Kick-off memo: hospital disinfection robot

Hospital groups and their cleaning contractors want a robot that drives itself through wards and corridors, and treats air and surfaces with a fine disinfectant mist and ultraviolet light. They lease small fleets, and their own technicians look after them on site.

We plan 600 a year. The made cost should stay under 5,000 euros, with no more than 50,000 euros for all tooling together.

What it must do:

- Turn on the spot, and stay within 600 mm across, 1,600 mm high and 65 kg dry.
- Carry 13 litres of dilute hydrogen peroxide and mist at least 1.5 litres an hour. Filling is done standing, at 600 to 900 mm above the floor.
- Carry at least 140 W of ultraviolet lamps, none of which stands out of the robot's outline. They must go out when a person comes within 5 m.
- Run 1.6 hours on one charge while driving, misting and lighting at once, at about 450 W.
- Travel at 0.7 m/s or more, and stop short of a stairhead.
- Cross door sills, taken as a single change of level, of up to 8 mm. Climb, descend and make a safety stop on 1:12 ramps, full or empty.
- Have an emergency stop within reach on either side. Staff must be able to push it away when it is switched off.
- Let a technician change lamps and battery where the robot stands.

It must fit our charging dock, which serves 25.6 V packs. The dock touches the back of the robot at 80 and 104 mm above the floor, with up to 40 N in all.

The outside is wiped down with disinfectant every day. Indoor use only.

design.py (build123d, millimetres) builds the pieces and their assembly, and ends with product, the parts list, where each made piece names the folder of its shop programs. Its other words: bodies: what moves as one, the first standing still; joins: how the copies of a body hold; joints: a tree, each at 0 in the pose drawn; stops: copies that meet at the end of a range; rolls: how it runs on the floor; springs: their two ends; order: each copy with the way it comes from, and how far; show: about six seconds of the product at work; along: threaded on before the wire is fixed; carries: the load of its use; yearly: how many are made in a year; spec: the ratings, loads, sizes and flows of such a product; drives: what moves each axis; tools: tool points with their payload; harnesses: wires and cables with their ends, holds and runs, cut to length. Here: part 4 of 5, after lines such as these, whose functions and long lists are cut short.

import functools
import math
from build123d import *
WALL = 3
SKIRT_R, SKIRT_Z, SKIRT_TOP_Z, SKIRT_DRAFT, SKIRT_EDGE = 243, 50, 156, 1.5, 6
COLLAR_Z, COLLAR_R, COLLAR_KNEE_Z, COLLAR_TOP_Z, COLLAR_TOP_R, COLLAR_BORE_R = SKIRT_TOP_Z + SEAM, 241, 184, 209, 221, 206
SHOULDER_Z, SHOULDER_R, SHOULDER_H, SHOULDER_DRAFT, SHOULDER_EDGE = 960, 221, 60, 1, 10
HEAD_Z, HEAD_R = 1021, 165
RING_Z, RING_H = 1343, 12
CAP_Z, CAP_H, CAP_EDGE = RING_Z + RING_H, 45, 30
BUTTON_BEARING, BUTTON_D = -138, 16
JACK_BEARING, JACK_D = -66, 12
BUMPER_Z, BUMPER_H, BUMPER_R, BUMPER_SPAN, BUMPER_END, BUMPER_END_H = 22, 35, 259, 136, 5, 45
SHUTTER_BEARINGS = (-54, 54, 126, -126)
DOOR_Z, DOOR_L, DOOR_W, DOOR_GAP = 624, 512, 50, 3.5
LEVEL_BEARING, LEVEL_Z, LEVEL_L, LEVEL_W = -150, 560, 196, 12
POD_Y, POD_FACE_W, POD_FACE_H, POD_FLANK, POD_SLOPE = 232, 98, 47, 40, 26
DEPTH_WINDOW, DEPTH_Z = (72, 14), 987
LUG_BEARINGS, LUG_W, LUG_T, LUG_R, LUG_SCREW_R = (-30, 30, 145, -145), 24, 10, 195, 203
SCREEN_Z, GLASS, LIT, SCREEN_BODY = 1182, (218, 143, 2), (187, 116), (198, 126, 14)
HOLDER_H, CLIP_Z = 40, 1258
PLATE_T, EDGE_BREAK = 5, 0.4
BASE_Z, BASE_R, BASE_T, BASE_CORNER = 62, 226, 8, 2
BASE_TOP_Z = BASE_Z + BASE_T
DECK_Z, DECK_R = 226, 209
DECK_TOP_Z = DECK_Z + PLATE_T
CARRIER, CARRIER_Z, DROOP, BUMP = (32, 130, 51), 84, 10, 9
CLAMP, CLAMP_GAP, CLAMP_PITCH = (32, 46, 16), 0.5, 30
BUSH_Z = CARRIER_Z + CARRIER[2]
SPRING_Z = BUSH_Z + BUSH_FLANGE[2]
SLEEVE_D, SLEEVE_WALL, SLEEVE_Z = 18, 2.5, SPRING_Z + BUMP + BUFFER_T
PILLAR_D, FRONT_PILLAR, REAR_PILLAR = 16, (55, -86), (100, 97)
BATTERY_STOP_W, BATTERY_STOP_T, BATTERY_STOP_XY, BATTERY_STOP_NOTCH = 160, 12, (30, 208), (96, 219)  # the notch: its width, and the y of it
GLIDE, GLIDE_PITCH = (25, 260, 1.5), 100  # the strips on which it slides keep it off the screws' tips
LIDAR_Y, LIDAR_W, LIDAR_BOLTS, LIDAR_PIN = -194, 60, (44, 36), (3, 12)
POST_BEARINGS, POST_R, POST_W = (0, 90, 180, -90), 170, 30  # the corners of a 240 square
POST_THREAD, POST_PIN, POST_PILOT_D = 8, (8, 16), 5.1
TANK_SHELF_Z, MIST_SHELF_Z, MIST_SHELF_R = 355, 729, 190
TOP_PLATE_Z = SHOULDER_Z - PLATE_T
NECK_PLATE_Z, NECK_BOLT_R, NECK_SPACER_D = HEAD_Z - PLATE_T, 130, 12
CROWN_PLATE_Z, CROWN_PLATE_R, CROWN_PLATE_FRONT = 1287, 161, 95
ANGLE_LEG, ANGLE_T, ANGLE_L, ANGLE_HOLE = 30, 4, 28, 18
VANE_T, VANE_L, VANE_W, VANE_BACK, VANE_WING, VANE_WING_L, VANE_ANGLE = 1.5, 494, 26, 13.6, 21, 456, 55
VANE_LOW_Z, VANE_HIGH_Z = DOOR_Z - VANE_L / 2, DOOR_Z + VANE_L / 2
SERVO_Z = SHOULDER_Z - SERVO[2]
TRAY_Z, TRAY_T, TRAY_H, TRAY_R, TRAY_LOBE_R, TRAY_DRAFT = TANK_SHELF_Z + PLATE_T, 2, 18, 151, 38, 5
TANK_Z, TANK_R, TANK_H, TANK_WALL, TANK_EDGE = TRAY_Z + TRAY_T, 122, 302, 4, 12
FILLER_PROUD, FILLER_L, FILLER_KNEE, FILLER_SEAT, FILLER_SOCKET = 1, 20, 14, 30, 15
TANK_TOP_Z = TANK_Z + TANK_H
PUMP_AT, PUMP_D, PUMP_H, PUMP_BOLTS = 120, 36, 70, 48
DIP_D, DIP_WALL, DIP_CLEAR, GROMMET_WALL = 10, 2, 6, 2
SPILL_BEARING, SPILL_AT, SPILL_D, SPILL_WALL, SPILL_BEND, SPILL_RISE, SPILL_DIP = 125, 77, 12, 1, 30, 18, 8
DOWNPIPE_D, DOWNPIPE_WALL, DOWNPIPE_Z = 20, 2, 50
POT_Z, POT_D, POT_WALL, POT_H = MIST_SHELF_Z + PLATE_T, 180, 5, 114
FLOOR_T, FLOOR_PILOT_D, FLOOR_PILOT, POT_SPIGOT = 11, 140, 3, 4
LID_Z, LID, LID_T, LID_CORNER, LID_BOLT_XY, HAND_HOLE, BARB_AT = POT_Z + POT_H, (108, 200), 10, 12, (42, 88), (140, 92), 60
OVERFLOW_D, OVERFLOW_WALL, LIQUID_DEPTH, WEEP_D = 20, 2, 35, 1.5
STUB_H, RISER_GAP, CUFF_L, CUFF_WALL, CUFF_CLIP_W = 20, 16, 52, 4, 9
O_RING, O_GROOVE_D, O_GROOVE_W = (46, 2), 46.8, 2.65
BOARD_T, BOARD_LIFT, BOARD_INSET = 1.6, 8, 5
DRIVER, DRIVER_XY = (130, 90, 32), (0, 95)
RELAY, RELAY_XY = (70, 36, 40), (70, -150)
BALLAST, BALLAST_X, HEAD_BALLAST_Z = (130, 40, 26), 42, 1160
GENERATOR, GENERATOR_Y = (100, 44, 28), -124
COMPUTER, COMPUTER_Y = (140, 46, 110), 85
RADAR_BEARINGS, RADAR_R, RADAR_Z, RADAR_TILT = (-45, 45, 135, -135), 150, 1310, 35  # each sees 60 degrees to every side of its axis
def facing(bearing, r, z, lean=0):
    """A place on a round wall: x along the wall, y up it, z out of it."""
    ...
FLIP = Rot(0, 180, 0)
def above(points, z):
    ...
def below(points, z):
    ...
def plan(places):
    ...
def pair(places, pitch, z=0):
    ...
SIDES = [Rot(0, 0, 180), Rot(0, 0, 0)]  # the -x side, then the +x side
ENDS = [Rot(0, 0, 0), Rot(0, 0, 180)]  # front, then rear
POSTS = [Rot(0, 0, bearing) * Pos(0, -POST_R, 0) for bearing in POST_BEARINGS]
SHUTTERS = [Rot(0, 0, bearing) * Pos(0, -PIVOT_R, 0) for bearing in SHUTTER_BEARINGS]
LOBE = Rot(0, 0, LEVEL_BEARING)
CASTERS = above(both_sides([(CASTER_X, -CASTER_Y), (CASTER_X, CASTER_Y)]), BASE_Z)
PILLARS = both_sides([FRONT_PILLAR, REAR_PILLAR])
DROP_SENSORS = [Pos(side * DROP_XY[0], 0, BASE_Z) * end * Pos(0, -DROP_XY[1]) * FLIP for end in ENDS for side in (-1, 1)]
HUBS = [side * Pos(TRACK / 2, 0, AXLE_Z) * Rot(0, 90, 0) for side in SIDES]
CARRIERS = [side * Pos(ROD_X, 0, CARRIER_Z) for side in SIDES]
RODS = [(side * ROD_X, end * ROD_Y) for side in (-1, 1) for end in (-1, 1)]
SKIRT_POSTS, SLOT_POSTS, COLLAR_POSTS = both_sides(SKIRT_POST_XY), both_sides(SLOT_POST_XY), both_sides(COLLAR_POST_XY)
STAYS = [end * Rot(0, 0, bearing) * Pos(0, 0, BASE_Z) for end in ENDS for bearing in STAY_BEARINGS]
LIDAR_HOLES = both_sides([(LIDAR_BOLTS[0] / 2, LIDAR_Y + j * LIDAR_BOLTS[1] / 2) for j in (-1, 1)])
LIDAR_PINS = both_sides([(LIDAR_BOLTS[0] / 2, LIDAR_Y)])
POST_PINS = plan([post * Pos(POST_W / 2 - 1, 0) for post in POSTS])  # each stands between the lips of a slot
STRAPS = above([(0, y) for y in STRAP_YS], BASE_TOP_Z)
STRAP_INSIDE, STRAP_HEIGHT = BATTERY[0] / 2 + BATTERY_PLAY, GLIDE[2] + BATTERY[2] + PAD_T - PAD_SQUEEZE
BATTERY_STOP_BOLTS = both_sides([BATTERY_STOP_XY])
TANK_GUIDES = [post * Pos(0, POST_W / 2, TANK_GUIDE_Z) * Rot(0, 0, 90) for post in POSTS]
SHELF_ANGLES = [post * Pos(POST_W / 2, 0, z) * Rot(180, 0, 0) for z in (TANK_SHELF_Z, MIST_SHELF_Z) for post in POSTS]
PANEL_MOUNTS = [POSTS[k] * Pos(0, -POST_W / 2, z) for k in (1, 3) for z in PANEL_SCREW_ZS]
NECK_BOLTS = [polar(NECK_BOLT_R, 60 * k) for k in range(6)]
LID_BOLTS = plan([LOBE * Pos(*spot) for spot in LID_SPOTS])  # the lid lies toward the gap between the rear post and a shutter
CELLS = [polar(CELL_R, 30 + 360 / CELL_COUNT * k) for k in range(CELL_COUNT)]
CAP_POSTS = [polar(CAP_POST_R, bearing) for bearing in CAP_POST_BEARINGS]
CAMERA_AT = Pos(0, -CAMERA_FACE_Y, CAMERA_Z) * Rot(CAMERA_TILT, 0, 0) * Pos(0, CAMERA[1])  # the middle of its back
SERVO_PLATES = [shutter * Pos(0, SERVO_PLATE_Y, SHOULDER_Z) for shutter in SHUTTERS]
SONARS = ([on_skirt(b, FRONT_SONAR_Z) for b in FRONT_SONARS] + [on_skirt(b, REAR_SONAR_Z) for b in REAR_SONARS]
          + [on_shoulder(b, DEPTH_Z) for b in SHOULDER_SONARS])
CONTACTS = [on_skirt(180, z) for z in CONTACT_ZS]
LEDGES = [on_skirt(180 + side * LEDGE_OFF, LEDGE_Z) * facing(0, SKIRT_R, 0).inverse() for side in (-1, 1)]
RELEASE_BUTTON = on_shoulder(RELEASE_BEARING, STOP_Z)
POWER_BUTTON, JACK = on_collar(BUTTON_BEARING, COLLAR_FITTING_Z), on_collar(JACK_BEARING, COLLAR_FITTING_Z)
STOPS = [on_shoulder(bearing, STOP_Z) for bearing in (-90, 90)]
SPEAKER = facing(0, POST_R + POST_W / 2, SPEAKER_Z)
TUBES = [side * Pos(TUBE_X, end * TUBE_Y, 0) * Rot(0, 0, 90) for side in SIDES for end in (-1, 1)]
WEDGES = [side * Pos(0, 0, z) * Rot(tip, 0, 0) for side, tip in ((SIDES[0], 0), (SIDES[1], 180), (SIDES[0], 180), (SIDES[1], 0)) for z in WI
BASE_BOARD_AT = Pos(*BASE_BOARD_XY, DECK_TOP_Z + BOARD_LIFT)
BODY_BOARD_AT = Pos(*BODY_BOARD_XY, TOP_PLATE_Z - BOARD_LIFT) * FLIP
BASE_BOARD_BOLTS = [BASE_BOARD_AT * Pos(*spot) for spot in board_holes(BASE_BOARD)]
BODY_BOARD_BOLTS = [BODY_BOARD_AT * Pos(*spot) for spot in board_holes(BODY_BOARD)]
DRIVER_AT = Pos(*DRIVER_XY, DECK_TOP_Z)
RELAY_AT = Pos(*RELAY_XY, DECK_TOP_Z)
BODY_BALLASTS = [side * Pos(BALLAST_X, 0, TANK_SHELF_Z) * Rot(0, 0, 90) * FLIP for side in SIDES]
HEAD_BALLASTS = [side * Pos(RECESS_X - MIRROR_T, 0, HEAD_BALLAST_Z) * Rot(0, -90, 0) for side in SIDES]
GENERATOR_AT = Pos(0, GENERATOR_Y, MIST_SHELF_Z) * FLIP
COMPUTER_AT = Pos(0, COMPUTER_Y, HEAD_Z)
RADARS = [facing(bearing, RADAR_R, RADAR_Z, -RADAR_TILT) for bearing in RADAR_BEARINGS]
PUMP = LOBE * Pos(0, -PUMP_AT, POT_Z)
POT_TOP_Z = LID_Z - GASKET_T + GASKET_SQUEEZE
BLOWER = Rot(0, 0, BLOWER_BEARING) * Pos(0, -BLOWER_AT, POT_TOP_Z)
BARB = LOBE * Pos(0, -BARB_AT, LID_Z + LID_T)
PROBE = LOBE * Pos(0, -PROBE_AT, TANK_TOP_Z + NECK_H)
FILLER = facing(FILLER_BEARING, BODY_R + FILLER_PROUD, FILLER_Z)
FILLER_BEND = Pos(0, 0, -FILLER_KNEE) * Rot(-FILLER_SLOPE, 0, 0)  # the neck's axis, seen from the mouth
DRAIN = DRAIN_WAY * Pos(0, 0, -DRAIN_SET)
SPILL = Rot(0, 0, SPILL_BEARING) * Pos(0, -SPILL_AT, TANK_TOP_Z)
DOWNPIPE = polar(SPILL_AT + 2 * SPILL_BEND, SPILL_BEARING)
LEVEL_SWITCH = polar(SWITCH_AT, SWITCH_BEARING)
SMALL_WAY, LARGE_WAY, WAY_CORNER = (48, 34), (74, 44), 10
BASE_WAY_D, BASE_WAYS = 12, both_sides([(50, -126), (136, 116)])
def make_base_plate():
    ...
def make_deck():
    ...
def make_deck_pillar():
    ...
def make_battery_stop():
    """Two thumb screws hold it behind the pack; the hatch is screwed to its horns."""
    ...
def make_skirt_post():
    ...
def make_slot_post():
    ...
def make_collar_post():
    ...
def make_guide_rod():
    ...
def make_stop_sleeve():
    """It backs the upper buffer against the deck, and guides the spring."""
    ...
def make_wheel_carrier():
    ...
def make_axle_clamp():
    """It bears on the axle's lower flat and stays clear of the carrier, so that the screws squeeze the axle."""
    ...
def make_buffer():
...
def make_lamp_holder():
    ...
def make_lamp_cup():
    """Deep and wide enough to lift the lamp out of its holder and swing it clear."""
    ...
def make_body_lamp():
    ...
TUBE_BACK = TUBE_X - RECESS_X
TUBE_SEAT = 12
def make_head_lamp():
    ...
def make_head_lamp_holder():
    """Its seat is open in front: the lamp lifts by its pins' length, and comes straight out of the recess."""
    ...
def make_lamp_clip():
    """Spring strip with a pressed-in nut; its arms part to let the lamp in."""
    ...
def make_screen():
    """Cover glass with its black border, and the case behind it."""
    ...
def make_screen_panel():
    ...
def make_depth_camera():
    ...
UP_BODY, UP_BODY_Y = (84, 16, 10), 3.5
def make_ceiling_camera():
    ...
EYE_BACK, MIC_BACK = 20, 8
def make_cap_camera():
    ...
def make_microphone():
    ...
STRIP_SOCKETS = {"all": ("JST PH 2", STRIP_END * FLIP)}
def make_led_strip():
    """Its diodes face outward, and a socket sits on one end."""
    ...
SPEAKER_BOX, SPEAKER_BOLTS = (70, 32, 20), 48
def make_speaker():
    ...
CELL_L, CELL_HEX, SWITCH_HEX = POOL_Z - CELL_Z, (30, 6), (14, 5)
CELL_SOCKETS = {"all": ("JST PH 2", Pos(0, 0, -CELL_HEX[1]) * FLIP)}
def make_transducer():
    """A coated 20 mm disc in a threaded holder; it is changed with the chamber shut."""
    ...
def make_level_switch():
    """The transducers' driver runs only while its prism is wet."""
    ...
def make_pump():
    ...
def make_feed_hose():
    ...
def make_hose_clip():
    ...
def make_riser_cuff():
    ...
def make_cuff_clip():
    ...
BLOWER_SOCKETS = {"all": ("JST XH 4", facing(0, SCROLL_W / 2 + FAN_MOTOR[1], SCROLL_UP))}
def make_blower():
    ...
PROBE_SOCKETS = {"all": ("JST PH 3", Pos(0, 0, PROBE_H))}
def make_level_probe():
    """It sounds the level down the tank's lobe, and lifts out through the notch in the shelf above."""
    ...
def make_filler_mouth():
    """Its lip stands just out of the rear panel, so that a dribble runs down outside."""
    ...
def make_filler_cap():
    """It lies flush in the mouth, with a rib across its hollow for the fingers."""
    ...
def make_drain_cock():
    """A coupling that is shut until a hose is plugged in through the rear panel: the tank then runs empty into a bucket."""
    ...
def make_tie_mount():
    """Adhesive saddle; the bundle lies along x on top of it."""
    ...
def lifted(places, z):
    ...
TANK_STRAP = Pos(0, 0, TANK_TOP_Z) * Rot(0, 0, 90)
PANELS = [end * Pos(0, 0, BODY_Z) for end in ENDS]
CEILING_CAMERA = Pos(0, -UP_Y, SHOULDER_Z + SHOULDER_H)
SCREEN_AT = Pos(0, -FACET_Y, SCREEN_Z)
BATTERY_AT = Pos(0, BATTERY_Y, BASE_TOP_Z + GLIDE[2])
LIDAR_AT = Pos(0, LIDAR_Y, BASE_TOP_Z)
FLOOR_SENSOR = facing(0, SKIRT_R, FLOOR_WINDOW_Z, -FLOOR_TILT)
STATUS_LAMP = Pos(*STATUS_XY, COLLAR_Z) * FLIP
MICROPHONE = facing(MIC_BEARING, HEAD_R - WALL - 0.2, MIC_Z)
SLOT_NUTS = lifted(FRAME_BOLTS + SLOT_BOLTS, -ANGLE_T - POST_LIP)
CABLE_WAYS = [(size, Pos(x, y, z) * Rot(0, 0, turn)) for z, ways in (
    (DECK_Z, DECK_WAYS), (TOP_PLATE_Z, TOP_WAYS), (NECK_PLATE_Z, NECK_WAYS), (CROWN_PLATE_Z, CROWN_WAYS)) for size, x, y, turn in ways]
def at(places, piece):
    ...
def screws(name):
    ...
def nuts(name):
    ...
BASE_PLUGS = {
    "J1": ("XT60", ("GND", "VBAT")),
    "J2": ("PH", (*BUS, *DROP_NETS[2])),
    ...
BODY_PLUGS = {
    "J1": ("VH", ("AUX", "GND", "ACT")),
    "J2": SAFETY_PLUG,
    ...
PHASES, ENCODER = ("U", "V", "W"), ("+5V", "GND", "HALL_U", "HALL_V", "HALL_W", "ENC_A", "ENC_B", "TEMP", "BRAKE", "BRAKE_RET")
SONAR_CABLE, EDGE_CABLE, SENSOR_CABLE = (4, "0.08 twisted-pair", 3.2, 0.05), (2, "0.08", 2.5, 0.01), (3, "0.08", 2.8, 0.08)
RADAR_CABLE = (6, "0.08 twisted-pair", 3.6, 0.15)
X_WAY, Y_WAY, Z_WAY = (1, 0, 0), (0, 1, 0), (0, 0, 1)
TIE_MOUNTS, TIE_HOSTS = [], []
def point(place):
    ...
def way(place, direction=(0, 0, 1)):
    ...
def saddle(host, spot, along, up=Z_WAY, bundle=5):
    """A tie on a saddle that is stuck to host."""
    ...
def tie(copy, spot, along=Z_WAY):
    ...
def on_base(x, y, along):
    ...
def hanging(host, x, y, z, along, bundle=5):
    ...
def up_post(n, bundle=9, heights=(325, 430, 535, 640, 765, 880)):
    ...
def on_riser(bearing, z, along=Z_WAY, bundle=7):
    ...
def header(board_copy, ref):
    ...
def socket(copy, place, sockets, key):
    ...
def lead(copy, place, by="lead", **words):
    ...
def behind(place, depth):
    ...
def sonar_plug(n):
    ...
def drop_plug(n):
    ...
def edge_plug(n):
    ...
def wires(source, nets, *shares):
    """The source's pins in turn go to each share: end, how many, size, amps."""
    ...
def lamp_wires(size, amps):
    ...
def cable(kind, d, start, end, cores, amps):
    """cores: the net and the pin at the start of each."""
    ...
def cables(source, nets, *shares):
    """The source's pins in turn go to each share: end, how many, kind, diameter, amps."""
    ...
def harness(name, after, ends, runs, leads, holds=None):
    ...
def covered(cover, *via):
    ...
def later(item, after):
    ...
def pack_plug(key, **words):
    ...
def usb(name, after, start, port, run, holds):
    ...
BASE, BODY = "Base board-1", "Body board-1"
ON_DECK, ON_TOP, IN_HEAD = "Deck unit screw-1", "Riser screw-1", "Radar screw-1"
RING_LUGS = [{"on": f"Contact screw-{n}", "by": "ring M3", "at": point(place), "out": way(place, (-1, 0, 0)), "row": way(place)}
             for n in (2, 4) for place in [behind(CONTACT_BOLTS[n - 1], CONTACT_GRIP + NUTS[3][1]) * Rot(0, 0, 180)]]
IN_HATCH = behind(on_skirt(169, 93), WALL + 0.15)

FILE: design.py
ANY_SOCKET, OWN_SIDE = "like pins: any of the sockets serves", "each loom reaches only its own side"
POST_RUN = ("p1", 108, "p2", 108, "p3", 108, "p4", 128, "p5", 118, "p6")

HARNESSES = [
    harness("Battery", ON_DECK, {"board": header(BASE, "J1"), "pack": pack_plug("main", exit=Z_WAY, keyed=ANY_SOCKET)},
            [["board", 195, [-58, -5, 298], [-48, 16, 275], [-48, 18, 222], "t", 195, [-56, 150, 196], [-57, 205, 170], "pack"]],
            wires("board", BASE_PLUGS["J1"][1], ("pack", 2, "AWG12 silicone", 18)), {"t": hanging("Deck-1", -52, 72, DECK_Z, Y_WAY, 9)}),
    harness("Pack data", ON_DECK, {"board": header(BASE, "J11"), "pack": pack_plug("data")},
            [["board", 235, [62, -12, 280], [42, 8, 250], [42, 10, 218], "t", 195, [74, 150, 196], [70, 216, 160], "pack"]],
            cables("board", BASE_PLUGS["J11"][1], ("pack", 5, "0.08 twisted-pair", 3.4, 0.05)), {"t": hanging("Deck-1", 76, 104, DECK_Z, Y_WAY, 4)}),
    harness("Power button", "Collar screw-1", {"pack": pack_plug("switch"), "button": lead("Power button-1", behind(POWER_BUTTON, BUTTON_BACK))},
            [["pack", 145, [-78, 204, 165], [-80, 160, 195], "t", 75, "button"]], wires("pack", ("WAKE", "WAKE_RET"), ("button", 2, "AWG24", 0.05)),
            {"t": hanging("Deck-1", -106, 142, DECK_Z, X_WAY, 3)}),
    harness("Charge jack", "Collar screw-1", {"pack": pack_plug("jack"), "jack": lead("Charge jack-1", behind(JACK, JACK_BACK))},
            [["pack", 195, [-72, 218, 150], [-72, 160, 190], "t1", 130, [-170, 95, 214], "t2", 83, "t3", 85, "jack"]],
            wires("pack", ("GND", "CHARGE"), ("jack", 2, "AWG18 silicone", 8)),
            {f"t{n}": hanging("Deck-1", x, y, DECK_Z, along) for n, (x, y, along) in enumerate(((-112, 122, X_WAY), (-185, 40, Y_WAY), (-185, -40, Y_WAY)), 1)}),
    # The loop behind the hatch lets it come a hand's width away before it is unplugged.
    harness("Dock", "Contact nut-4", {"pack": socket("Battery-1", BATTERY_AT, BATTERY_SOCKETS, "dock"), "minus": RING_LUGS[0], "plus": RING_LUGS[1]},
            [["pack", 190, [-35, 218, 114], [20, 212, 112], [60, 207, 104], [76, 216, 96], "t"], ["t", 65, [22, 230, 91], "minus"], ["t", 65, [22, 230, 95], "plus"]],
            wires("pack", ("GND", "CHARGE"), ("minus", 1, "AWG18 silicone", 8), ("plus", 1, "AWG18 silicone", 8)),
            {"t": saddle("Battery hatch-1", point(IN_HATCH), way(IN_HATCH, X_WAY), way(IN_HATCH))}),
    harness("Drive power", ON_DECK, {"pack": pack_plug("drive", exit=Z_WAY, keyed=ANY_SOCKET),
                                     "driver": {**socket("Wheel driver-1", DRIVER_AT, DRIVER_SOCKETS, "power"), "keyed": ANY_SOCKET}},
            [["driver", 210, [32, 42, 306], [54, 18, 275], [54, 20, 222], "t", 195, [56, 150, 196], [57, 205, 170], "pack"]],
            wires("pack", ("GND", "DRIVE"), ("driver", 2, "AWG12 silicone", 12)), {"t": hanging("Deck-1", 56, 72, DECK_Z, Y_WAY, 9)}),
    harness("Brake release", ON_TOP,
            {"pack": pack_plug("reserve"), "driver": socket("Wheel driver-1", DRIVER_AT, DRIVER_SOCKETS, "release"),
             "button": later(socket("Release button-1", RELEASE_BUTTON, RELEASE_SOCKETS, "all"), "Shoulder screw-1")},
            [["pack", 140, [78, 204, 165], [82, 160, 195], "t1", 175, [150, 110, 205], [152, 94, 228], [140, 118, 252], "t2", 85, "driver"],
             ["t2", 150, *POST_RUN, 145, "t3", 120, [92, 28, 958], "t4", 95, "button"]],
            [["RESERVE", "pack.1", "button.1", "AWG22 red", 0.7], ["LIFT", "button.2", "driver.1", "AWG22 yellow", 0.7], ["GND", "pack.2", "driver.2", "AWG22 black", 0.7]],
            {"t1": hanging("Deck-1", 106, 142, DECK_Z, X_WAY, 3), "t2": saddle("Deck-1", (105, 130, DECK_TOP_Z), X_WAY, bundle=3), **up_post(3, 3),
             "t3": hanging("Top plate-1", 80, 85, TOP_PLATE_Z, Y_WAY, 3), "t4": saddle("Top plate-1", (88, 70, SHOULDER_Z), Y_WAY, bundle=3)}),
    harness("Drive bus", ON_DECK, {"board": header(BASE, "J7"), "driver": socket("Wheel driver-1", DRIVER_AT, DRIVER_SOCKETS, "bus")},
            [covered("twisted", "board", 125, [-12, 20, 285], "driver")], wires("board", BASE_PLUGS["J7"][1], ("driver", 6, "AWG24", 0.1))),
    *[harness(f"Safety {key}", ON_DECK, {"board": header(BASE, ref), "relay": socket("Safety relay-1", RELAY_AT, RELAY_SOCKETS, key)},
              [["board", 105, [x, -130, 298], "relay"]], wires("board", BASE_PLUGS[ref][1], ("relay", len(BASE_PLUGS[ref][1]), "AWG24", 0.3)))
      for key, ref, x in (("inputs", "J6", 34), ("outputs", "J10", 70))],
    harness("Front sensors 1", ON_DECK,
            {"board": header(BASE, "J8"), "sonar": sonar_plug(1), "drop": drop_plug(1), "edge": edge_plug(1),
             "floor": socket("Floor sensor-1", FLOOR_SENSOR, FLOOR_SOCKETS, "all"), "lidar": socket("Lidar-1", LIDAR_AT, LIDAR_SOCKETS, "power")},
            [covered("ties", "board", 280, [-95, -82, 280], [-108, -88, 230], [-105, -86, 130], "t1"), ["t1", 40, "t2", 104, [0, -106, 100], "lidar"],
             ["t1", 75, [-64, -138, 84], "t3"], ["t3", 115, "sonar"], ["t1", 135, [-54, -116, 92], [-50, -126, 68], [-56, -148, 47], "drop"],
             ["t3", 120, [-44, -212, 100], "floor"], ["t3", 124, [-52, -215, 79], [-50, -227.5, 67], [-47, -223, 46], "edge"]],
            cables("board", BASE_PLUGS["J8"][1], ("sonar", *SONAR_CABLE), ("drop", *SENSOR_CABLE), ("floor", *SENSOR_CABLE),
                   ("lidar", 2, "0.14", 3, 0.2), ("edge", *EDGE_CABLE)),
            {"t1": on_base(-78, -106, X_WAY), "t2": on_base(-40, -106, X_WAY), "t3": on_base(-52, -165, Y_WAY)}),
    harness("Front sensors 2", ON_DECK, {"board": header(BASE, "J2"), "sonar": sonar_plug(2), "drop": drop_plug(2)},
            [covered("ties", "board", 280, [95, -86, 280], [108, -88, 230], [105, -88, 130], "t1"), ["t1", 75, [64, -138, 84], "t2", 115, "sonar"],
             ["t1", 135, [54, -116, 92], [50, -126, 68], [56, -148, 47], "drop"]],
            cables("board", BASE_PLUGS["J2"][1], ("sonar", *SONAR_CABLE), ("drop", *SENSOR_CABLE)), {"t1": on_base(78, -106, X_WAY), "t2": on_base(52, -165, Y_WAY)}),
    harness("Status lamp", ON_DECK, {"board": header(BASE, "J12"), "lamp": lead("Status lamp-1", behind(STATUS_LAMP, STATUS_BACK))},
            [["board", 160, [100, -80, 278], [118, -94, 230], "t", 100, [68, -190, 200], "lamp"]], cables("board", BASE_PLUGS["J12"][1], ("lamp", *EDGE_CABLE)),
            {"t": hanging("Deck-1", 92, -135, DECK_Z, Y_WAY, 3)}),
    harness("Rear sensors", ON_DECK,
            {"board": header(BASE, "J9"), "s1": sonar_plug(3), "d1": drop_plug(3), "s2": sonar_plug(4), "d2": drop_plug(4), "edge": edge_plug(2)},
            [covered("ties", "board", 170, [28, -5, 282], [30, 18, 228], "t0", 102, [30, 135, 215], "t2"), ["t0", 150, [0, 140, 212], "t1"],
             *[run for n, s in ((1, -1), (2, 1)) for run in (
                 [f"t{n}", 56, f"c{n}", 115, [s * 97, 152, 160], [s * 101, 165, 128], f"s{n}"],
                 [f"t{n}", 130, [s * 100, 130, 190], f"p{n}", 160, [s * 136, 116, 76], [s * 136, 114, 52], [s * 112, 94, 48], f"u{n}", 51, f"v{n}", 56, f"d{n}"])],
             ["v2", 122, [34, 185, 44], "edge"]],
            cables("board", BASE_PLUGS["J9"][1], ("s1", *SONAR_CABLE), ("d1", *SENSOR_CABLE), ("s2", *SONAR_CABLE), ("d2", *SENSOR_CABLE), ("edge", *EDGE_CABLE)),
            {"t0": hanging("Deck-1", 28, 72, DECK_Z, Y_WAY, 8), **{f"{key}{n}": hold for n, s in ((1, -1), (2, 1)) for key, hold in (
                ("t", hanging("Deck-1", s * 58, 152, DECK_Z, X_WAY, 6)), ("c", tie(f"Collar post-{2 + n}", (s * 94.5, 159, 188))),
                ("p", tie(f"Deck pillar-{2 + n}", (s * (REAR_PILLAR[0] + 8), REAR_PILLAR[1] + 7.5, 130))),
                ("u", hanging("Base plate-1", s * 80, 94, BASE_Z, X_WAY, 4)), ("v", hanging("Base plate-1", s * 56, 132, BASE_Z, Y_WAY, 4)))}}),
    harness("Body lamp power", "Shelf nut-4",
            {"board": header(BASE, "J3"), **{f"b{n}": {**socket(f"Body ballast-{n}", BODY_BALLASTS[n - 1], BALLAST_SOCKETS, "power"), "keyed": ANY_SOCKET} for n in (1, 2)}},
            [["board", 130, [-8, -105, 325], "t"], ["t", 115, [-24, 0, 305], "b1"], ["t", 115, [24, 0, 305], "b2"]],
            wires("board", BASE_PLUGS["J3"][1], ("b1", 2, "AWG18 silicone", 2.25), ("b2", 2, "AWG18 silicone", 2.25)), {"t": hanging("Tank shelf-1", 0, -60, TANK_SHELF_Z, Y_WAY)}),
    harness("Power trunk", ON_TOP,
            {"base": header(BASE, "J4"), "body": header(BODY, "J1"), "mist": socket("Transducer driver-1", GENERATOR_AT, GENERATOR_SOCKETS, "power"),
             **{f"b{n}": later(socket(f"Head ballast-{n}", HEAD_BALLASTS[n - 1], HEAD_BALLAST_SOCKETS, "power"), IN_HEAD) for n in (1, 2)}},
            [["base", 95, *POST_RUN], ["p4", 125, [-70, -145, 695], "mist"], ["p6", 90, "body"],
             ["p6", 165, [-85, -130, 922], "t", 230, [-90, -18, 960], [-68, -22, 1018], "r"],
             ["r", 125, [-60, -20, 1130], "b1"], ["r", 125, [60, -20, 1130], "b2"]],
            [cable("1.0", 5.6, "base", "mist", (("MIST", 2), ("MIST_RET", 1)), 6), cable("0.5", 5, "base", "body", (("AUX", 4), ("GND", 5), ("ACT", 3)), 3),
             cable("0.75 silicone", 5.2, "base", "b1", (("UV_HEAD", 6), ("HEAD_RET", 7)), 3.85),
             *wires("b1", ("UV_HEAD", "HEAD_RET"), ("b2", 2, "0.75 mm2 silicone", 1.9))],
            {**up_post(1), "t": hanging("Top plate-1", -92, -70, TOP_PLATE_Z, Y_WAY), "r": later(on_riser(0, 1085), IN_HEAD)}),
    harness("Signal trunk", ON_TOP,
            {"base": header(BASE, "J5"), "body": header(BODY, "J2"), "lidar": socket("Lidar-1", LIDAR_AT, LIDAR_SOCKETS, "data"),
             "pc": later(socket("Computer-1", COMPUTER_AT, COMPUTER_SOCKETS, "lidar"), IN_HEAD)},
            [["base", 145, [110, -25, 285], *POST_RUN, 155, [120, -62, 910], "body"],
             ["lidar", 145, [30, -115, 98], [64, -91, 112], "l1", 135, [95, -80, 205], [112, -72, 238], "l2", 115, "p1"],
             ["p6", 290, [105, 15, 945], [72, 20, 1018], "r", 170, [50, 45, 1185], "pc"]],
            [*cables("base", BASE_PLUGS["J5"][1], ("body", 8, "0.14 twisted-pair", 5.2, 0.1)),
             {"kind": "Cat6 slim patch cable", "d": 3.8, "from": "lidar", "to": "pc", "amps": 0.1}],
            {**up_post(2), "r": later(on_riser(115, 1095), IN_HEAD), "l2": saddle("Deck-1", (144, -62, DECK_TOP_Z), X_WAY, bundle=4),
             "l1": tie("Deck pillar-2", (PILLARS[1][0] + 10.5, PILLARS[1][1], 168))}),
    harness("Transducers", "Level switch-1",
            {"driver": later(socket("Transducer driver-1", GENERATOR_AT, GENERATOR_SOCKETS, "cells"), "@chamber"),
             **{f"c{n}": {**socket(f"Transducer-{n}", cell, CELL_SOCKETS, "all"), "keyed": ANY_SOCKET} for n, cell in enumerate(above(CELLS, CELL_Z), 1)}},
            [["driver", 110, [35, -70, 700], "t1"], ["driver", 110, [-35, -70, 700], "t2"],
             ["t1", 75, "c1"], ["t1", 65, "c2"], ["t1", 95, "c3"], ["t2", 95, "c4"], ["t2", 65, "c5"], ["t2", 75, "c6"]],
            cables("driver", [f"CELL{n}{leg}" for n in range(1, 7) for leg in ("", "_RET")], *[(f"c{n}", 2, "0.14 silicone", 2.8, 0.8) for n in range(1, 7)]),
            {f"t{n}": later(saddle("Tank strap-1", (x, -18, TANK_TOP_Z + ANGLE_T), Y_WAY), "@chamber") for n, x in ((1, 42), (2, -42))}),
    harness("Level switch", "@chamber",
            {"driver": socket("Transducer driver-1", GENERATOR_AT, GENERATOR_SOCKETS, "level"),
             "switch": lead("Level switch-1", behind(Pos(*LEVEL_SWITCH, CELL_Z), SWITCH_HEX[1]))},
            [["driver", 130, [44, -85, 682], "switch"]], cables("driver", ("+5V", "GND", "WET"), ("switch", *SENSOR_CABLE))),
    harness("Mist unit", ON_TOP,
            {"board": header(BODY, "J7"), "pump": socket("Pump-1", PUMP, PUMP_SOCKETS, "all"), "fan": socket("Blower-1", BLOWER, BLOWER_SOCKETS, "all"),
             "probe": socket("Level probe-1", PROBE, PROBE_SOCKETS, "all")},
            [["board", 210, [60, -25, 892], [118, 38, 890], "fan"], ["board", 285, [-5, -72, 888], [-52, -98, 835], "t1", 84, "t2", 90, "pump"],
             ["t2", 155, [-100, 110, 752], [-82, 139, 735], "probe"]],
            cables("board", BODY_PLUGS["J7"][1], ("pump", 2, "0.25", 3.6, 0.3), ("fan", 4, "0.25", 4.2, 0.35), ("probe", *SENSOR_CABLE)),
            {f"t{n}": saddle("Mist shelf-1", (-108, y, POT_Z), Y_WAY, bundle=6) for n, y in ((1, -40), (2, 40))}),
    harness("Speaker", ON_TOP, {"board": header(BODY, "J8"), "speaker": lead("Speaker-1", SPEAKER * Pos(SPEAKER_BOX[0] / 2, 0, 8) * Rot(0, 90, 0))},
            [covered("twisted", "board", 140, [45, -160, 875], "speaker")], wires("board", BODY_PLUGS["J8"][1], ("speaker", 2, "AWG24", 0.5))),

    harness("Head", IN_HEAD,
            {"board": header(BODY, "J9"), "front": {**header(BODY, "J10"), "keyed": ANY_SOCKET}, "rear": {**header(BODY, "J11"), "keyed": ANY_SOCKET},
             "pc": socket("Computer-1", COMPUTER_AT, COMPUTER_SOCKETS, "power"), "ring": later(socket("LED strip-1", Pos(0, 0, RING_Z), STRIP_SOCKETS, "all"), "Cap screw-1"),
             **{f"r{n}": socket(f"Presence radar-{n}", place, RADAR_SOCKETS, "all") for n, place in enumerate(RADARS, 1)}},
            [["board", 75, "y"], ["front", 80, "y"], ["rear", 60, "y"],
             covered("ties", "y", 240, [-92, 18, 955], [-68, 18, 1018], "t1", 140, "t2", 120, [-60, -18, 1295], "t3"),
             ["t1", 130, [-50, 55, 1160], "pc"], ["t3", 190, [-42, 15, 1322], [-58, -58, 1326], "r1"], ["t3", 135, [0, 38, 1306], "t4", 165, [82, 0, 1312], [72, -65, 1326], "r2"],
             ["t4", 100, "r3"], ["t3", 105, "r4"], ["t3", 155, [-30, 115, 1308], "ring"]],
            cables("board", BODY_PLUGS["J9"][1], ("pc", 4, "0.25 twisted-pair", 4.6, 1), ("ring", 2, "0.14", 3, 0.2))
            + cables("front", BODY_PLUGS["J10"][1], ("r1", *RADAR_CABLE), ("r2", *RADAR_CABLE))
            + cables("rear", BODY_PLUGS["J11"][1], ("r3", *RADAR_CABLE), ("r4", *RADAR_CABLE)),
            {"y": {"at": [-68, -8, 902], "along": [-0.6, 0.8, 0]}, "t1": on_riser(-110, 1105, bundle=11), "t2": on_riser(-80, 1235, bundle=10),
             "t3": saddle("Crown plate-1", (-60, 22, CROWN_PLATE_Z + PLATE_T), Y_WAY, bundle=9),
             "t4": saddle("Crown plate-1", (60, 30, CROWN_PLATE_Z + PLATE_T), X_WAY, bundle=6)}),
    harness("Microphone", "Wing screw-4", {"pc": socket("Computer-1", COMPUTER_AT, COMPUTER_SOCKETS, "mic"), "mic": lead("Microphone-1", behind(MICROPHONE, MIC_BACK))},
            [["mic", 120, "t", 310, [15, 68, 1295], [-40, 90, 1200], "pc"]], cables("pc", ("MIC", "GND"), ("mic", 2, "0.08 screened", 2.8, 0.01)),
            {"t": saddle("Crown plate-1", (52, -35, CROWN_PLATE_Z + PLATE_T), Y_WAY, bundle=3)}),
    usb("Screen", "Wing screw-4", socket("Screen-1", SCREEN_AT, SCREEN_SOCKETS, "all"), "screen", [95, "t", 135, [15, 65, 1205]], {"t": on_riser(90, 1218, Y_WAY)}),
    usb("Cap camera", "Cap screw-1", lead("Cap camera-1", behind(EYE, EYE_BACK)), "eye", [215, [42, -30, 1372], "t", 210, [-10, 62, 1285]], {"t": on_riser(165, 1340)}),
    usb("Depth camera", IN_HEAD, later(socket("Depth camera-1", CAMERA_AT, CAMERA_SOCKETS, "all"), "Camera screw-1"), "depth",
        [105, "t", 370, [60, -12, 1018], [62, 20, 1150], [48, 60, 1200]], {"t": later(saddle("Top plate-1", (52, -85, SHOULDER_Z), Y_WAY, bundle=3), "Camera screw-1")}),
    usb("Ceiling camera", IN_HEAD, lead("Ceiling camera-1", CEILING_CAMERA * Pos(18, UP_BODY_Y) * facing(180, UP_BODY[1] / 2, -10)), "up",
        [120, "t", 365, [52, -22, 1018], [48, -5, 1150], [30, 55, 1190]], {"t": later(saddle("Top plate-1", (28, -85, SHOULDER_Z), Y_WAY, bundle=3), "@shoulder")}),
]

for n, s in ((1, -1), (2, 1)):
    HARNESSES += [
        harness(f"Hub motor {n}", ON_DECK,
                {"motor": lead(f"Hub stator-{n}", behind(HUBS[n - 1], -AXLE_END), pitch=0.5),
                 **{end: socket("Wheel driver-1", DRIVER_AT, DRIVER_SOCKETS, f"{end} {n}") for end in ("phases", "encoder")}},
                [["motor", 185, [s * 110, -14, 110], [s * 112, -48, 180], "t"], ["t", 165, [s * 100, 32, 265], [s * 70, 58, 298], "phases"],
                 ["t", 165, [s * 100, 44, 250], [s * 72, 82, 286], "encoder"]],
                cables("motor", PHASES + ENCODER, ("phases", 3, "0.75 flex", 5.4, 6), ("encoder", 10, "0.08 flex", 4.4, 0.35)),
                {"t": hanging("Deck-1", s * 106, -6, DECK_Z, Y_WAY, 7)}),
        harness(f"Servos {n}", "Set screw-4",
                {"board": {**header(BODY, f"J{2 + n}"), "keyed": ANY_SOCKET},
                 **{end: socket(f"Servo-{k}", SHUTTERS[k - 1] * Pos(0, 0, SERVO_Z), SERVO_SOCKETS, "all") for end, k in (("front", n), ("rear", 5 - n))}},
                [["board", 100, "front"], ["board", 185, [s * 105, -70, 920], "t", 85, "rear"]],
                cables("board", BODY_PLUGS["J3"][1], *[(end, 4, "0.14 twisted-pair", 3.6, 0.5) for end in ("front", "rear")]),
                {"t": hanging("Top plate-1", s * 130, 20, TOP_PLATE_Z, Y_WAY)}),
        harness(f"Shoulder {n}", "Shoulder screw-1",
                {"board": {**header(BODY, f"J{4 + n}"), "keyed": OWN_SIDE}, "sonar": sonar_plug(4 + n),
                 "stop": socket(f"Stop button-{n}", STOPS[n - 1], STOP_SOCKETS, "all")},
                [["board", 125, [s * 85, -42, 918], [s * 104, -24, 960], "t"], ["t", 115, [s * 152, -85, 985], "sonar"], ["t", 65, "stop"]],
                cables("board", BODY_PLUGS[f"J{4 + n}"][1], ("sonar", *SONAR_CABLE), ("stop", 4, "0.14", 3.4, 0.05)),
                {"t": saddle("Top plate-1", (s * 134, -24, SHOULDER_Z), X_WAY)}),
    ]
for n, (shutter, tube) in enumerate(zip(SHUTTERS, TUBES), 1):
    sx, sy = (math.copysign(1, v) for v in plan([shutter])[0])
    side = 1 if sx < 0 else 2
    HARNESSES += [
        harness(f"Body lamp {n}", f"@shutter {n}",
                {"ballast": {**socket(f"Body ballast-{side}", BODY_BALLASTS[side - 1], BALLAST_SOCKETS, f"lamp {1 if sx * sy > 0 else 2}"), "fitted_in_place": True},
                 "lamp": lead(f"Lamp holder-{n}", shutter * Pos(0, 0, VANE_LOW_Z + VANE_T) * FLIP, pitch=1.2)},
                [["lamp", 205, point(shutter * Pos(0, 0, 320)), [sx * 138, sy * 128, 295], [sx * 108, sy * 124, 325], "t", 65, "ballast"]],
                lamp_wires("AWG26", 0.45), {"t": hanging("Tank shelf-1", sx * 76, sy * 112, TANK_SHELF_Z, X_WAY)}),
        harness(f"Head lamp {n}", IN_HEAD,
                {"ballast": {**socket(f"Head ballast-{(n + 1) // 2}", HEAD_BALLASTS[(n - 1) // 2], HEAD_BALLAST_SOCKETS, f"lamp {2 - n % 2}"),
                             "fitted_in_place": True, "keyed": ANY_SOCKET},
                 "lamp": lead(f"Head lamp holder-{n}", tube * facing(180, TUBE_BACK, HEAD_Z + HOLDER_BOLT_UP))},
                [["lamp", 70, "ballast"]], lamp_wires("AWG24", 0.4)),
    ]


if __name__ == "__main__":
    assembly = Compound(children=[
        Pos(0, 0, BASE_Z) * make_base_plate(),  # Base plate-1
        *at(above(BASE_WAYS, BASE_TOP_Z), make_grommet(BASE_WAY_D, BASE_T)),  # Base grommet
        *at(CASTERS, make_caster_fork()),  # Caster fork
        *at([caster * CASTER_AXLE for caster in CASTERS], make_caster_wheel()),  # Caster wheel
        *at(HUBS, make_hub_stator()),  # Hub stator
        *at(HUBS, make_hub_wheel()),  # Hub wheel
        *at(CARRIERS, make_wheel_carrier()),  # Wheel carrier
        *at(lifted(CARRIERS, -CLAMP_GAP), make_axle_clamp()),  # Axle clamp
        *at(above(RODS, BUSH_Z), make_guide_bush()),  # Guide bush
        *at(above(RODS, BASE_TOP_Z), make_guide_rod()),  # Guide rod
        *at(above(RODS, SLEEVE_Z), make_stop_sleeve()),  # Stop sleeve
        *at(above(RODS, BASE_TOP_Z) + above(RODS, SPRING_Z + BUMP), make_buffer()),  # Buffer
        *at(above(RODS, SPRING_Z), make_wheel_spring()),  # Wheel spring
        *at(above(PILLARS, BASE_TOP_Z), make_deck_pillar()),  # Deck pillar
        *at(above(SKIRT_POSTS, BASE_TOP_Z), make_skirt_post()),  # Skirt post
        *at(above(SLOT_POSTS, BASE_TOP_Z), make_slot_post()),  # Slot post
        *at(below(COLLAR_POSTS, DECK_Z), make_collar_post()),  # Collar post
        BATTERY_AT * make_battery(),  # Battery-1
        *at(pair([BATTERY_AT], GLIDE_PITCH), make_glide_strip()),  # Glide strip
        *at(STRAPS, make_battery_strap()),  # Battery strap
        *at(lifted(STRAPS, STRAP_HEIGHT), make_battery_pad()),  # Battery pad
        Pos(0, 0, BASE_TOP_Z) * make_battery_stop(),  # Battery stop-1
        *at(above(BATTERY_STOP_BOLTS, BASE_TOP_Z + BATTERY_STOP_T), make_thumb_screw(5)),  # Battery stop screw
        *at(SHELF_ANGLES + TANK_GUIDES, make_angle()),  # Angle
        LIDAR_AT * make_lidar(),  # Lidar-1
        *at(above(LIDAR_PINS, BASE_Z), make_dowel(*LIDAR_PIN)),  # Lidar pin
        *at(lifted(ENDS, BUMPER_Z), make_bumper_rail()),  # Bumper rail
        *at(STAYS, make_bumper_stay()),  # Bumper stay
        *at(lifted(ENDS, BUMPER_Z), make_bumper_edge()),  # Bumper edge
        Pos(0, 0, SKIRT_Z) * make_front_skirt(),  # Front skirt-1
        Pos(0, 0, SKIRT_Z) * make_rear_skirt(),  # Rear skirt-1
        Pos(0, 0, SKIRT_Z) * make_battery_hatch(),  # Battery hatch-1
        *at(LEDGES, make_hatch_ledge()),  # Hatch ledge
        *at(SONARS, make_sonar()),  # Sonar
        FLOOR_SENSOR * make_floor_sensor(),  # Floor sensor-1
        *at(DROP_SENSORS, make_drop_sensor()),  # Drop sensor
        *at(CONTACTS, make_charging_contact()),  # Charging contact
        Pos(0, 0, COLLAR_Z) * make_collar(),  # Collar-1
        Pos(0, 0, COLLAR_Z) * make_collar_floor(),  # Collar floor-1
        Pos(0, 0, COLLAR_Z) * make_notch_cover(),  # Notch cover-1
        STATUS_LAMP * make_status_lamp(),  # Status lamp-1
        POWER_BUTTON * make_power_button(),  # Power button-1
        POWER_BUTTON * Pos(0, 0, panel_nut_seat(COLLAR_R, BUTTON_NUT[0])) * FLIP * hexagon(*BUTTON_NUT),  # Power button nut-1
        JACK * make_charge_jack(),  # Charge jack-1
        JACK * Pos(0, 0, panel_nut_seat(COLLAR_R, JACK_NUT[0])) * FLIP * hexagon(*JACK_NUT),  # Charge jack nut-1
        Pos(0, 0, DECK_Z) * make_deck(),  # Deck-1
        *at([place for size, place in CABLE_WAYS if size == SMALL_WAY], make_cable_grommet(SMALL_WAY)),  # Small cable grommet
        *at([place for size, place in CABLE_WAYS if size == LARGE_WAY], make_cable_grommet(LARGE_WAY)),  # Large cable grommet
        *at(lifted(POSTS, DECK_TOP_Z), make_post()),  # Post
        *at(above(POST_PINS, DECK_Z), make_dowel(*POST_PIN)),  # Post pin
        *at(lifted(BASE_BOARD_BOLTS + BODY_BOARD_BOLTS, -BOARD_LIFT), make_board_standoff()),  # Board standoff
        BASE_BOARD_AT * make_base_board(),  # Base board-1
        BODY_BOARD_AT * make_body_board(),  # Body board-1
        DRIVER_AT * case(DRIVER, DRIVER_SOCKETS, range(-56, 57, 8)),  # Wheel driver-1
        RELAY_AT * case(RELAY, RELAY_SOCKETS),  # Safety relay-1
        *at(SLOT_NUTS, make_slot_nut()),  # Slot nut
        Pos(0, 0, TANK_SHELF_Z) * make_tank_shelf(),  # Tank shelf-1
        *at(BODY_BALLASTS, case(BALLAST, BALLAST_SOCKETS)),  # Body ballast
        LOBE * Pos(0, 0, TRAY_Z) * make_drip_tray(),  # Drip tray-1
        LOBE * Pos(0, 0, TANK_Z) * make_tank(),  # Tank-1
        FILLER * FILLER_BEND * Pos(0, 0, -FILLER_SEAT) * make_filler_neck(),  # Filler neck-1
        FILLER * make_filler_mouth(),  # Filler mouth-1
        FILLER * make_filler_cap(),  # Filler cap-1
        DRAIN * make_tank_outlet(),  # Tank outlet-1
        DRAIN * make_drain_cock(),  # Drain cock-1
        Pos(*DOWNPIPE, DOWNPIPE_Z) * make_downpipe(),  # Downpipe-1
        SPILL * make_vent_pipe(),  # Vent pipe-1
        SPILL * make_grommet(SPILL_D),  # Vent grommet-1
        *at(TANK_NECKS, make_grommet(OVERFLOW_D)),  # Overflow grommet
        *at(above(plan([PUMP]), TANK_TOP_Z), make_grommet(DIP_D)),  # Tank grommet
        PROBE * make_level_probe(),  # Level probe-1
        TANK_STRAP * make_tank_strap(),  # Tank strap-1
        Pos(0, 0, MIST_SHELF_Z) * make_mist_shelf(),  # Mist shelf-1
        GENERATOR_AT * case(GENERATOR, GENERATOR_SOCKETS, (-40, -32, -24, 24, 32, 40)),  # Transducer driver-1
        Pos(0, 0, POT_Z) * make_chamber_floor(),  # Chamber floor-1
        Pos(0, 0, POT_Z + FLOOR_T) * make_chamber_wall(),  # Chamber wall-1
        Pos(0, 0, DIP_Z) * make_overflow_pipe(),  # Overflow pipe-1
        *at(above(CELLS, CELL_Z), make_transducer()),  # Transducer
        Pos(*LEVEL_SWITCH, CELL_Z) * make_level_switch(),  # Level switch-1
        *at(above(LID_BOLTS, POT_Z), make_lid_pillar()),  # Lid pillar
        LOBE * Pos(0, 0, POT_TOP_Z - LID_T) * make_chamber_top(),  # Chamber top-1
        LOBE * Pos(0, 0, POT_TOP_Z) * make_lid_gasket(),  # Lid gasket-1
        LOBE * Pos(0, 0, LID_Z) * make_chamber_lid(),  # Chamber lid-1
        *at(above(LID_BOLTS, LID_Z + LID_T), make_thumb_screw(4)),  # Lid screw
        Pos(0, 0, LID_Z) * make_lid_stub(),  # Lid stub-1
        Pos(0, 0, CUFF_Z) * make_riser_cuff(),  # Riser cuff-1
        *at([LOBE * Pos(0, 0, CUFF_Z + z) for z in (4, CUFF_L - CUFF_CLIP_W - 4)], make_cuff_clip()),  # Cuff clip
        Pos(0, 0, SHOULDER_Z) * make_riser_flange(),  # Riser flange-1
        BARB * make_feed_nipple(),  # Feed nipple-1
        Pos(0, 0, RISER_Z) * make_riser(),  # Riser-1
        Pos(0, 0, RISER_Z + RISER_L) * make_riser_socket(),  # Riser socket-1
        BLOWER * make_blower(),  # Blower-1
        PUMP * make_pump(),  # Pump-1
        PUMP * Pos(0, 0, DIP_Z - POT_Z) * make_dip_tube(),  # Dip tube-1
        PUMP * Pos(0, 0, PUMP_H) * make_feed_hose(),  # Feed hose-1
        *at([PUMP * Pos(0, 0, PUMP_H + 3), BARB * Pos(0, 0, BARB_COLLAR + 3)], make_hose_clip()),  # Hose clip
        *at(lifted(SHUTTERS, TRAY_Z), make_pivot_bush()),  # Pivot bush
        *at(lifted(SHUTTERS, VANE_LOW_Z), make_shutter_pivot()),  # Shutter pivot
        *at(lifted(SHUTTERS, DOOR_Z), make_shutter_reflector()),  # Shutter reflector
        *at(lifted(SHUTTERS, VANE_LOW_Z + VANE_T), make_lamp_holder()),  # Lamp holder
        *at([shutter * FLIP for shutter in lifted(SHUTTERS, VANE_HIGH_Z - VANE_T)], make_lamp_cup()),  # Lamp cup
        *at(lifted(SHUTTERS, DOOR_Z), make_body_lamp()),  # Body lamp
        *at(lifted(SHUTTERS, VANE_HIGH_Z), make_shutter_coupling()),  # Shutter coupling
        *at([Rot(0, 0, bearing) * Pos(0, 0, DOOR_Z) for bearing in SHUTTER_BEARINGS], make_shutter_door()),  # Shutter door
        *at(lifted(SHUTTERS, SERVO_Z), make_servo()),  # Servo
        *at(lifted(SHUTTERS, SERVO_Z), make_servo_shaft()),  # Servo shaft
        *at(SERVO_PLATES, make_servo_plate()),  # Servo plate
        SPEAKER * make_speaker(),  # Speaker-1
        *at(PANEL_MOUNTS, make_panel_mount()),  # Panel mount
        PANELS[0] * make_front_panel(),  # Front panel-1
        PANELS[1] * make_rear_panel(),  # Rear panel-1
        LOBE * Pos(0, 0, LEVEL_Z) * make_level_window(),  # Level window-1
        Pos(0, 0, TOP_PLATE_Z) * make_top_plate(),  # Top plate-1
        Pos(0, -POST_R, SHOULDER_Z) * make_camera_bracket(),  # Camera bracket-1
        CAMERA_AT * make_depth_camera(),  # Depth camera-1
        Pos(0, 0, SHOULDER_Z) * make_shoulder_ring(),  # Shoulder ring-1
        *at([Rot(0, 0, bearing) * Pos(0, -LUG_SCREW_R, SHOULDER_Z) for bearing in LUG_BEARINGS], make_shoulder_lug()),  # Shoulder lug
        Pos(0, 0, SHOULDER_Z) * make_grip(),  # Grip-1
        facing(0, POD_Y - 1 - WALL, DEPTH_Z) * make_depth_window(),  # Depth window-1
        CEILING_CAMERA * make_ceiling_camera(),  # Ceiling camera-1
        RELEASE_BUTTON * make_release_button(),  # Release button-1
        RELEASE_BUTTON * Pos(0, 0, panel_nut_seat(SHOULDER_R, BUTTON_NUT[0])) * FLIP * hexagon(*BUTTON_NUT),  # Release button nut-1
        *at(STOPS, make_stop_button()),  # Stop button
        *at([stop * Pos(0, 0, panel_nut_seat(SHOULDER_R, STOP_NUT[0])) * FLIP for stop in STOPS], hexagon(*STOP_NUT)),  # Stop button nut
        *at(above(NECK_BOLTS, SHOULDER_Z), make_neck_spacer()),  # Neck spacer
        Pos(0, 0, NECK_PLATE_Z) * make_neck_plate(),  # Neck plate-1

        Pos(0, 0, NECK_PLATE_Z) * make_neck_seal(),  # Neck seal-1
        COMPUTER_AT * case(COMPUTER, COMPUTER_SOCKETS, range(-60, 61, 8)),  # Computer-1
        *at(lifted(SIDES, HEAD_Z), make_head_reflector()),  # Head reflector
        *at(HEAD_BALLASTS, case(BALLAST, HEAD_BALLAST_SOCKETS)),  # Head ballast
        *at(lifted(TUBES, HEAD_Z), make_head_lamp_holder()),  # Head lamp holder
        *at(lifted(TUBES, HEAD_Z + HOLDER_H - TUBE_SEAT), make_head_lamp()),  # Head lamp
        *at(lifted(TUBES, CLIP_Z), make_lamp_clip()),  # Lamp clip
        Pos(0, 0, CROWN_PLATE_Z) * make_crown_plate(),  # Crown plate-1
        *at(RADARS, make_presence_radar()),  # Presence radar
        *at([Rot(0, 0, bearing) * Pos(0, 0, CROWN_PLATE_Z + PLATE_T) for bearing in RADAR_BEARINGS], make_radar_bracket()),  # Radar bracket
        ENDS[0] * Pos(0, 0, HEAD_Z) * make_head_front(),  # Head front-1
        ENDS[1] * Pos(0, 0, HEAD_Z) * make_head_back(),  # Head back-1
        *at(WEDGES, make_head_lug()),  # Head lug
        Pos(0, 0, SCREEN_Z) * make_screen_surround(),  # Screen surround-1
        SCREEN_AT * make_screen(),  # Screen-1
        SCREEN_AT * make_screen_panel(),  # Screen panel-1
        MICROPHONE * make_microphone(),  # Microphone-1
        Pos(0, 0, RING_Z) * make_light_ring(),  # Light ring-1
        Pos(0, 0, RING_Z) * make_strip_carrier(),  # Strip carrier-1
        Pos(0, 0, RING_Z) * make_led_strip(),  # LED strip-1
        Pos(0, 0, CAP_Z) * make_cap(),  # Cap-1
        *at(above(CAP_POSTS, CROWN_PLATE_Z + PLATE_T), make_cap_post()),  # Cap post
        EYE * make_cap_camera(),  # Cap camera-1
        Pos(0, 0, OUTLET_Z) * make_mist_outlet(),  # Mist outlet-1
        Pos(0, 0, OUTLET_Z + O_GROOVE_AT + O_GROOVE_W / 2) * make_o_ring(),  # O ring-1
        *at(TIE_MOUNTS, make_tie_mount()),  # Tie mount
        *screws("Caster screw"),  # Caster screw
        *screws("Base screw"),  # Base screw
        *screws("Deck screw"),  # Deck screw
        *screws("Post screw"),  # Post screw
        *screws("Axle screw"),  # Axle screw
        *screws("Bush screw"),  # Bush screw
        *screws("Lidar screw"),  # Lidar screw
        *screws("Drop sensor screw"),  # Drop sensor screw
        *screws("Hatch screw"),  # Hatch screw
        *screws("Strap screw"),  # Strap screw
        *screws("Stay screw"),  # Stay screw
        *screws("Skirt screw"),  # Skirt screw
        *screws("Collar screw"),  # Collar screw
        *screws("Contact screw"),  # Contact screw
        *screws("Deck unit screw"),  # Deck unit screw
        *screws("Board screw"),  # Board screw
        *screws("Frame screw"),  # Frame screw
        *screws("Slot screw"),  # Slot screw
        *screws("Shelf screw"),  # Shelf screw
        *screws("Ballast screw"),  # Ballast screw
        *screws("Generator screw"),  # Generator screw
        *screws("Pump screw"),  # Pump screw
        *screws("Lid pillar screw"),  # Lid pillar screw
        *screws("Riser screw"),  # Riser screw
        *screws("Blower screw"),  # Blower screw
        *screws("Pivot screw"),  # Pivot screw
        *screws("Coupling screw"),  # Coupling screw
        *screws("Set screw"),  # Set screw
        *screws("Servo screw"),  # Servo screw
        *screws("Servo plate screw"),  # Servo plate screw
        *screws("Bracket screw"),  # Bracket screw
        *screws("Camera screw"),  # Camera screw
        *screws("Shoulder screw"),  # Shoulder screw
        *screws("Neck screw"),  # Neck screw
        *screws("Computer screw"),  # Computer screw
        *screws("Reflector screw"),  # Reflector screw
        *screws("Holder screw"),  # Holder screw
        *screws("Clip screw"),  # Clip screw
        *screws("Head ballast screw"),  # Head ballast screw
        *screws("Radar screw"),  # Radar screw
        *screws("Radar back screw"),  # Radar back screw
        *screws("Cap screw"),  # Cap screw
        *screws("Wing screw"),  # Wing screw
        *screws("Panel screw"),  # Panel screw
        *nuts("Shelf nut"),  # Shelf nut
        *nuts("Contact nut"),  # Contact nut
        *nuts("Head ballast nut"),  # Head ballast nut
    ])


# ================================================================ The product
WHITE, WHITE_PAINT, BLACK = "#eef0ee plastic", "#eef0ee paint", "black plastic"
SHEET_AL, BAR_AL, STEEL = "aluminium 5052-H32", "aluminium 6061-T6", "mild steel S235"
MADE = {
    (STEEL, "black paint"): ("Base plate", "Bumper rail", "Bumper stay"),
    (STEEL, "zinc steel"): ("Battery strap",),
    ("hardened shaft steel", "steel"): ("Guide rod",),
    ("stainless steel 316", "stainless steel"): ("Vent pipe",),
    ("spring steel", "blackened steel"): ("Wheel spring",),
    (SHEET_AL, "aluminium"): ("Deck", "Tank shelf", "Mist shelf", "Top plate", "Crown plate", "Tank strap", "Camera bracket", "Panel mount", "Servo plate",
                              "Battery stop", "Radar bracket"),
    (SHEET_AL, WHITE_PAINT): ("Neck plate",),
    (SHEET_AL, "polished aluminium"): ("Head reflector", "Shutter reflector"),
    (BAR_AL, "aluminium"): ("Wheel carrier", "Axle clamp", "Deck pillar", "Lid pillar", "Neck spacer", "Shutter pivot", "Shutter coupling"),
    ("aluminium 6063-T6", "aluminium"): ("Post", "Angle", "Stop sleeve"),
    ("copper", "nickel"): ("Charging contact",),
    ("acetal (POM)", "white plastic"): ("Pivot bush",),
    ("rubber NBR", "black rubber"): ("Buffer",),
    ("foam", "white rubber"): ("Lid gasket",),  # closed-cell silicone sponge
    ("ABS", WHITE): ("Front skirt", "Rear skirt", "Collar", "Collar floor", "Notch cover", "Skirt post", "Slot post", "Collar post", "Shoulder lug", "Head lug", "Cap post",
                     "Battery hatch", "Hatch ledge", "Strip carrier"),
    ("ASA", WHITE): ("Front panel", "Rear panel", "Shutter door", "Shoulder ring", "Grip", "Head front", "Head back", "Cap"),
    ("ABS", "#2f9db5 plastic"): ("Screen surround",),
    ("acrylic", "#8cf5c0 plastic"): ("Light ring",),
    ("acrylic", "clear"): ("Level window",),
    ("acrylic", BLACK): ("Depth window",),
    ("HDPE", "#e4e6dc plastic"): ("Tank", "Filler neck", "Tank outlet", "Drip tray", "Downpipe"),
    ("PP", "#c9ccc4 plastic"): ("Chamber floor", "Chamber wall", "Chamber lid", "Overflow pipe", "Dip tube", "Riser", "Riser socket", "Feed nipple",
                                "Chamber top", "Lid stub", "Riser flange"),
    ("PP", WHITE): ("Mist outlet",),
    ("FR4", "green plastic"): ("Base board", "Body board"),
}


def thread(d, pitch, place, length, male=False):
    return {"male": male, "d": d, "pitch": pitch, "from": point(place), "to": point(place * Pos(0, 0, -length))}


def unit(name, grams, finish=BLACK, material="ABS", threads=()):
    return {"bought": name, "grams": grams, "finish": finish, "material": material, **({"threads": list(threads)} if threads else {})}


WIDE = "for 20 to 30 V"
HUB = "hub motor 6.5 inch 24 V 150 W, 5 Nm rated, 12 Nm peak, with Hall sensors, 4096-line encoder and spring-applied 3.5 Nm brake"
CASTER = "omni-wheel castor 100 mm, single row of polyurethane rollers, ball bearings, in a low flanged fork, 50 kg"
SERVO_UNIT = "geared bus servo 12 V 6 W, 0.6 Nm rated, 2 Nm stall, with magnetic encoder and socket"
SCREEN = "touchscreen 8.7 inch 5 V 5 W, USB-C"
BOUGHT = {
    "Hub stator": unit(HUB, 1700, "steel", STEEL),
    "Hub wheel": unit(HUB, 1600, "#262626 plastic", BAR_AL),
    "Caster fork": unit(CASTER, 95, "zinc steel", STEEL),
    "Caster wheel": unit(CASTER, 290, "dark grey plastic", BAR_AL),
    "Base grommet": unit("cable grommet 12 mm for 8 mm plate", 2, "black rubber", "rubber EPDM"),
    **{name: unit(f"knurled thumb screw DIN 464 M{d}x{THUMB_L}, with a nylon locking patch", grams, "stainless steel", "stainless steel 304",
                  [thread(d, pitch, Pos(), THUMB_L, True)]) for name, d, pitch, grams in (("Battery stop screw", 5, 0.8, 17), ("Lid screw", 4, 0.7, 10))},
    "Guide bush": unit("linear ball bushing LMH12LUU", 82, "steel", "bearing steel 100Cr6"),
    "Battery": unit("LiFePO4 battery pack 25.6 V 30 Ah with BMS protection, thermistor, coulomb counter on CAN, isolator, two precharged outputs fused at 25 A, "
                    "a 2 A reserve output, two fused and blocked charge ports with a sense output each, and a handle", 7000, "#2a4f8f plastic"),
    "Glide strip": unit("self-adhesive nylon wear strip 25 x 1.5", 11, "white plastic", "PA6"),
    "Battery pad": unit("self-adhesive foam strip 25 x 4, closed-cell EPDM, faced with slip film", 1, "black rubber", "foam"),
    "Neck seal": unit("self-adhesive foam strip 4 x 4, closed-cell EPDM, cut to 1130", 3, "black rubber", "foam"),
    "Small cable grommet": unit("rubber grommet strip for 5 mm plate, cut to 147", 4, "black rubber", "rubber EPDM"),
    "Large cable grommet": unit("rubber grommet strip for 5 mm plate, cut to 219", 6, "black rubber", "rubber EPDM"),
    "Lidar": unit(f"2D lidar 24 V 4 W {WIDE}, 270 degrees, Ethernet", 250,
                  threads=[thread(4, 0.7, Pos(x, y - LIDAR_Y) * FLIP, 10) for x, y in LIDAR_HOLES]),
    "Bumper edge": unit("pressure-sensitive safety edge, EPDM, with end caps and 8k2 end resistor", 350, "black rubber", "rubber EPDM"),
    "Sonar": unit("twin ultrasonic range sensor 5 V, RS-485", 18, "#d4d7d6 plastic"),
    "Floor sensor": unit("infrared floor-drop range sensor 5 V with 3.3 V output, in a 15 degree bezel", 8),
    "Drop sensor": unit("diffuse photoelectric sensor 24 V, for 10 to 30 V, NPN, 80 mm range, flat case with socket", 12),
    "Status lamp": unit("panel indicator LED 8 mm, blue, 5 V 0.1 W", 2, "#3c5aff plastic", "PC"),
    "Power button": unit("latching push switch 16 mm, 24 V 2 A", 16, "stainless steel", "stainless steel 304", [thread(BUTTON_D, 1, Pos(), 12, True)]),
    "Release button": unit("momentary push switch 16 mm, 30 V 2 A, with socket", 16, "stainless steel", "stainless steel 304", [thread(BUTTON_D, 1, Pos(), 12, True)]),
    **{f"{name} button nut": unit("panel nut M16x1", 3, "nickel", "brass C360", [thread(BUTTON_D, 1, FLIP, BUTTON_NUT[1])]) for name in ("Power", "Release")},
    "Charge jack": unit("DC panel socket 30 V 8 A", 8, threads=[thread(JACK_D, 1, Pos(), 10, True)]),
    "Charge jack nut": unit("panel nut M12x1", 1.2, "nickel", "brass C360", [thread(JACK_D, 1, FLIP, JACK_NUT[1])]),
    "Stop button": unit("emergency stop switch 22 mm, two break contacts, 24 V 3 A, with socket", 35, "#c81e28 plastic", "PA6", [thread(STOP_NUT[2], 1, Pos(), 14, True)]),
    "Stop button nut": unit("panel nut M22x1", 3, BLACK, "PA6", [thread(STOP_NUT[2], 1, FLIP, STOP_NUT[1])]),
    "Board standoff": unit("hexagon standoff M3x8, male-female", 2, "brass", "brass C360",
                           [thread(3, 0.5, Pos(), PLATE_T, True), thread(3, 0.5, Pos(0, 0, BOARD_LIFT), 6.5)]),
    "Slot nut": unit("T-slot nut M5 with spring ball, slot 8", 9, "zinc steel", STEEL, [thread(5, 0.8, Pos(0, 0, 1), SLOT_NUT_H + 1)]),
    "Wheel driver": unit(f"two-channel hub servo driver 24 V {WIDE}, 2 x 15 A, CAN, with quick-stop input, two-channel STO, "
                         "brake outputs and a supply input that lifts the brakes", 430, "black paint", BAR_AL),
    "Safety relay": unit(f"configurable safety relay 24 V {WIDE}, with two 8k2 edge inputs, their signal outputs and timed muting, "
                         "timed outputs, contact monitoring and monitored reset", 150, "yellow plastic"),
    "Body ballast": unit(f"potted electronic ballast 24 V 50 W for two 21 W UV tubes, {WIDE}", 180, "aluminium", BAR_AL),
    "Head ballast": unit(f"potted electronic ballast 24 V 43 W for two 18 W UV tubes, {WIDE}", 180, "aluminium", BAR_AL),
    "Transducer driver": unit(f"six-channel 1.7 MHz transducer driver 24 V 6 A {WIDE}, with low-level cut-out", 220, "black paint", BAR_AL),
    "Computer": unit(f"fanless navigation computer 24 V 15 W {WIDE}, with Wi-Fi, CAN and inertial sensor", 900, "dark grey paint", BAR_AL),
    "Presence radar": unit("60 GHz person-tracking radar for vehicles, 5 V, 6 m range over 120 by 120 degrees, with RS-485 speed input and a contact that is closed while clear", 12,
                           threads=[thread(3, 0.5, tap, 7) for tap in RADAR_TAPS]),
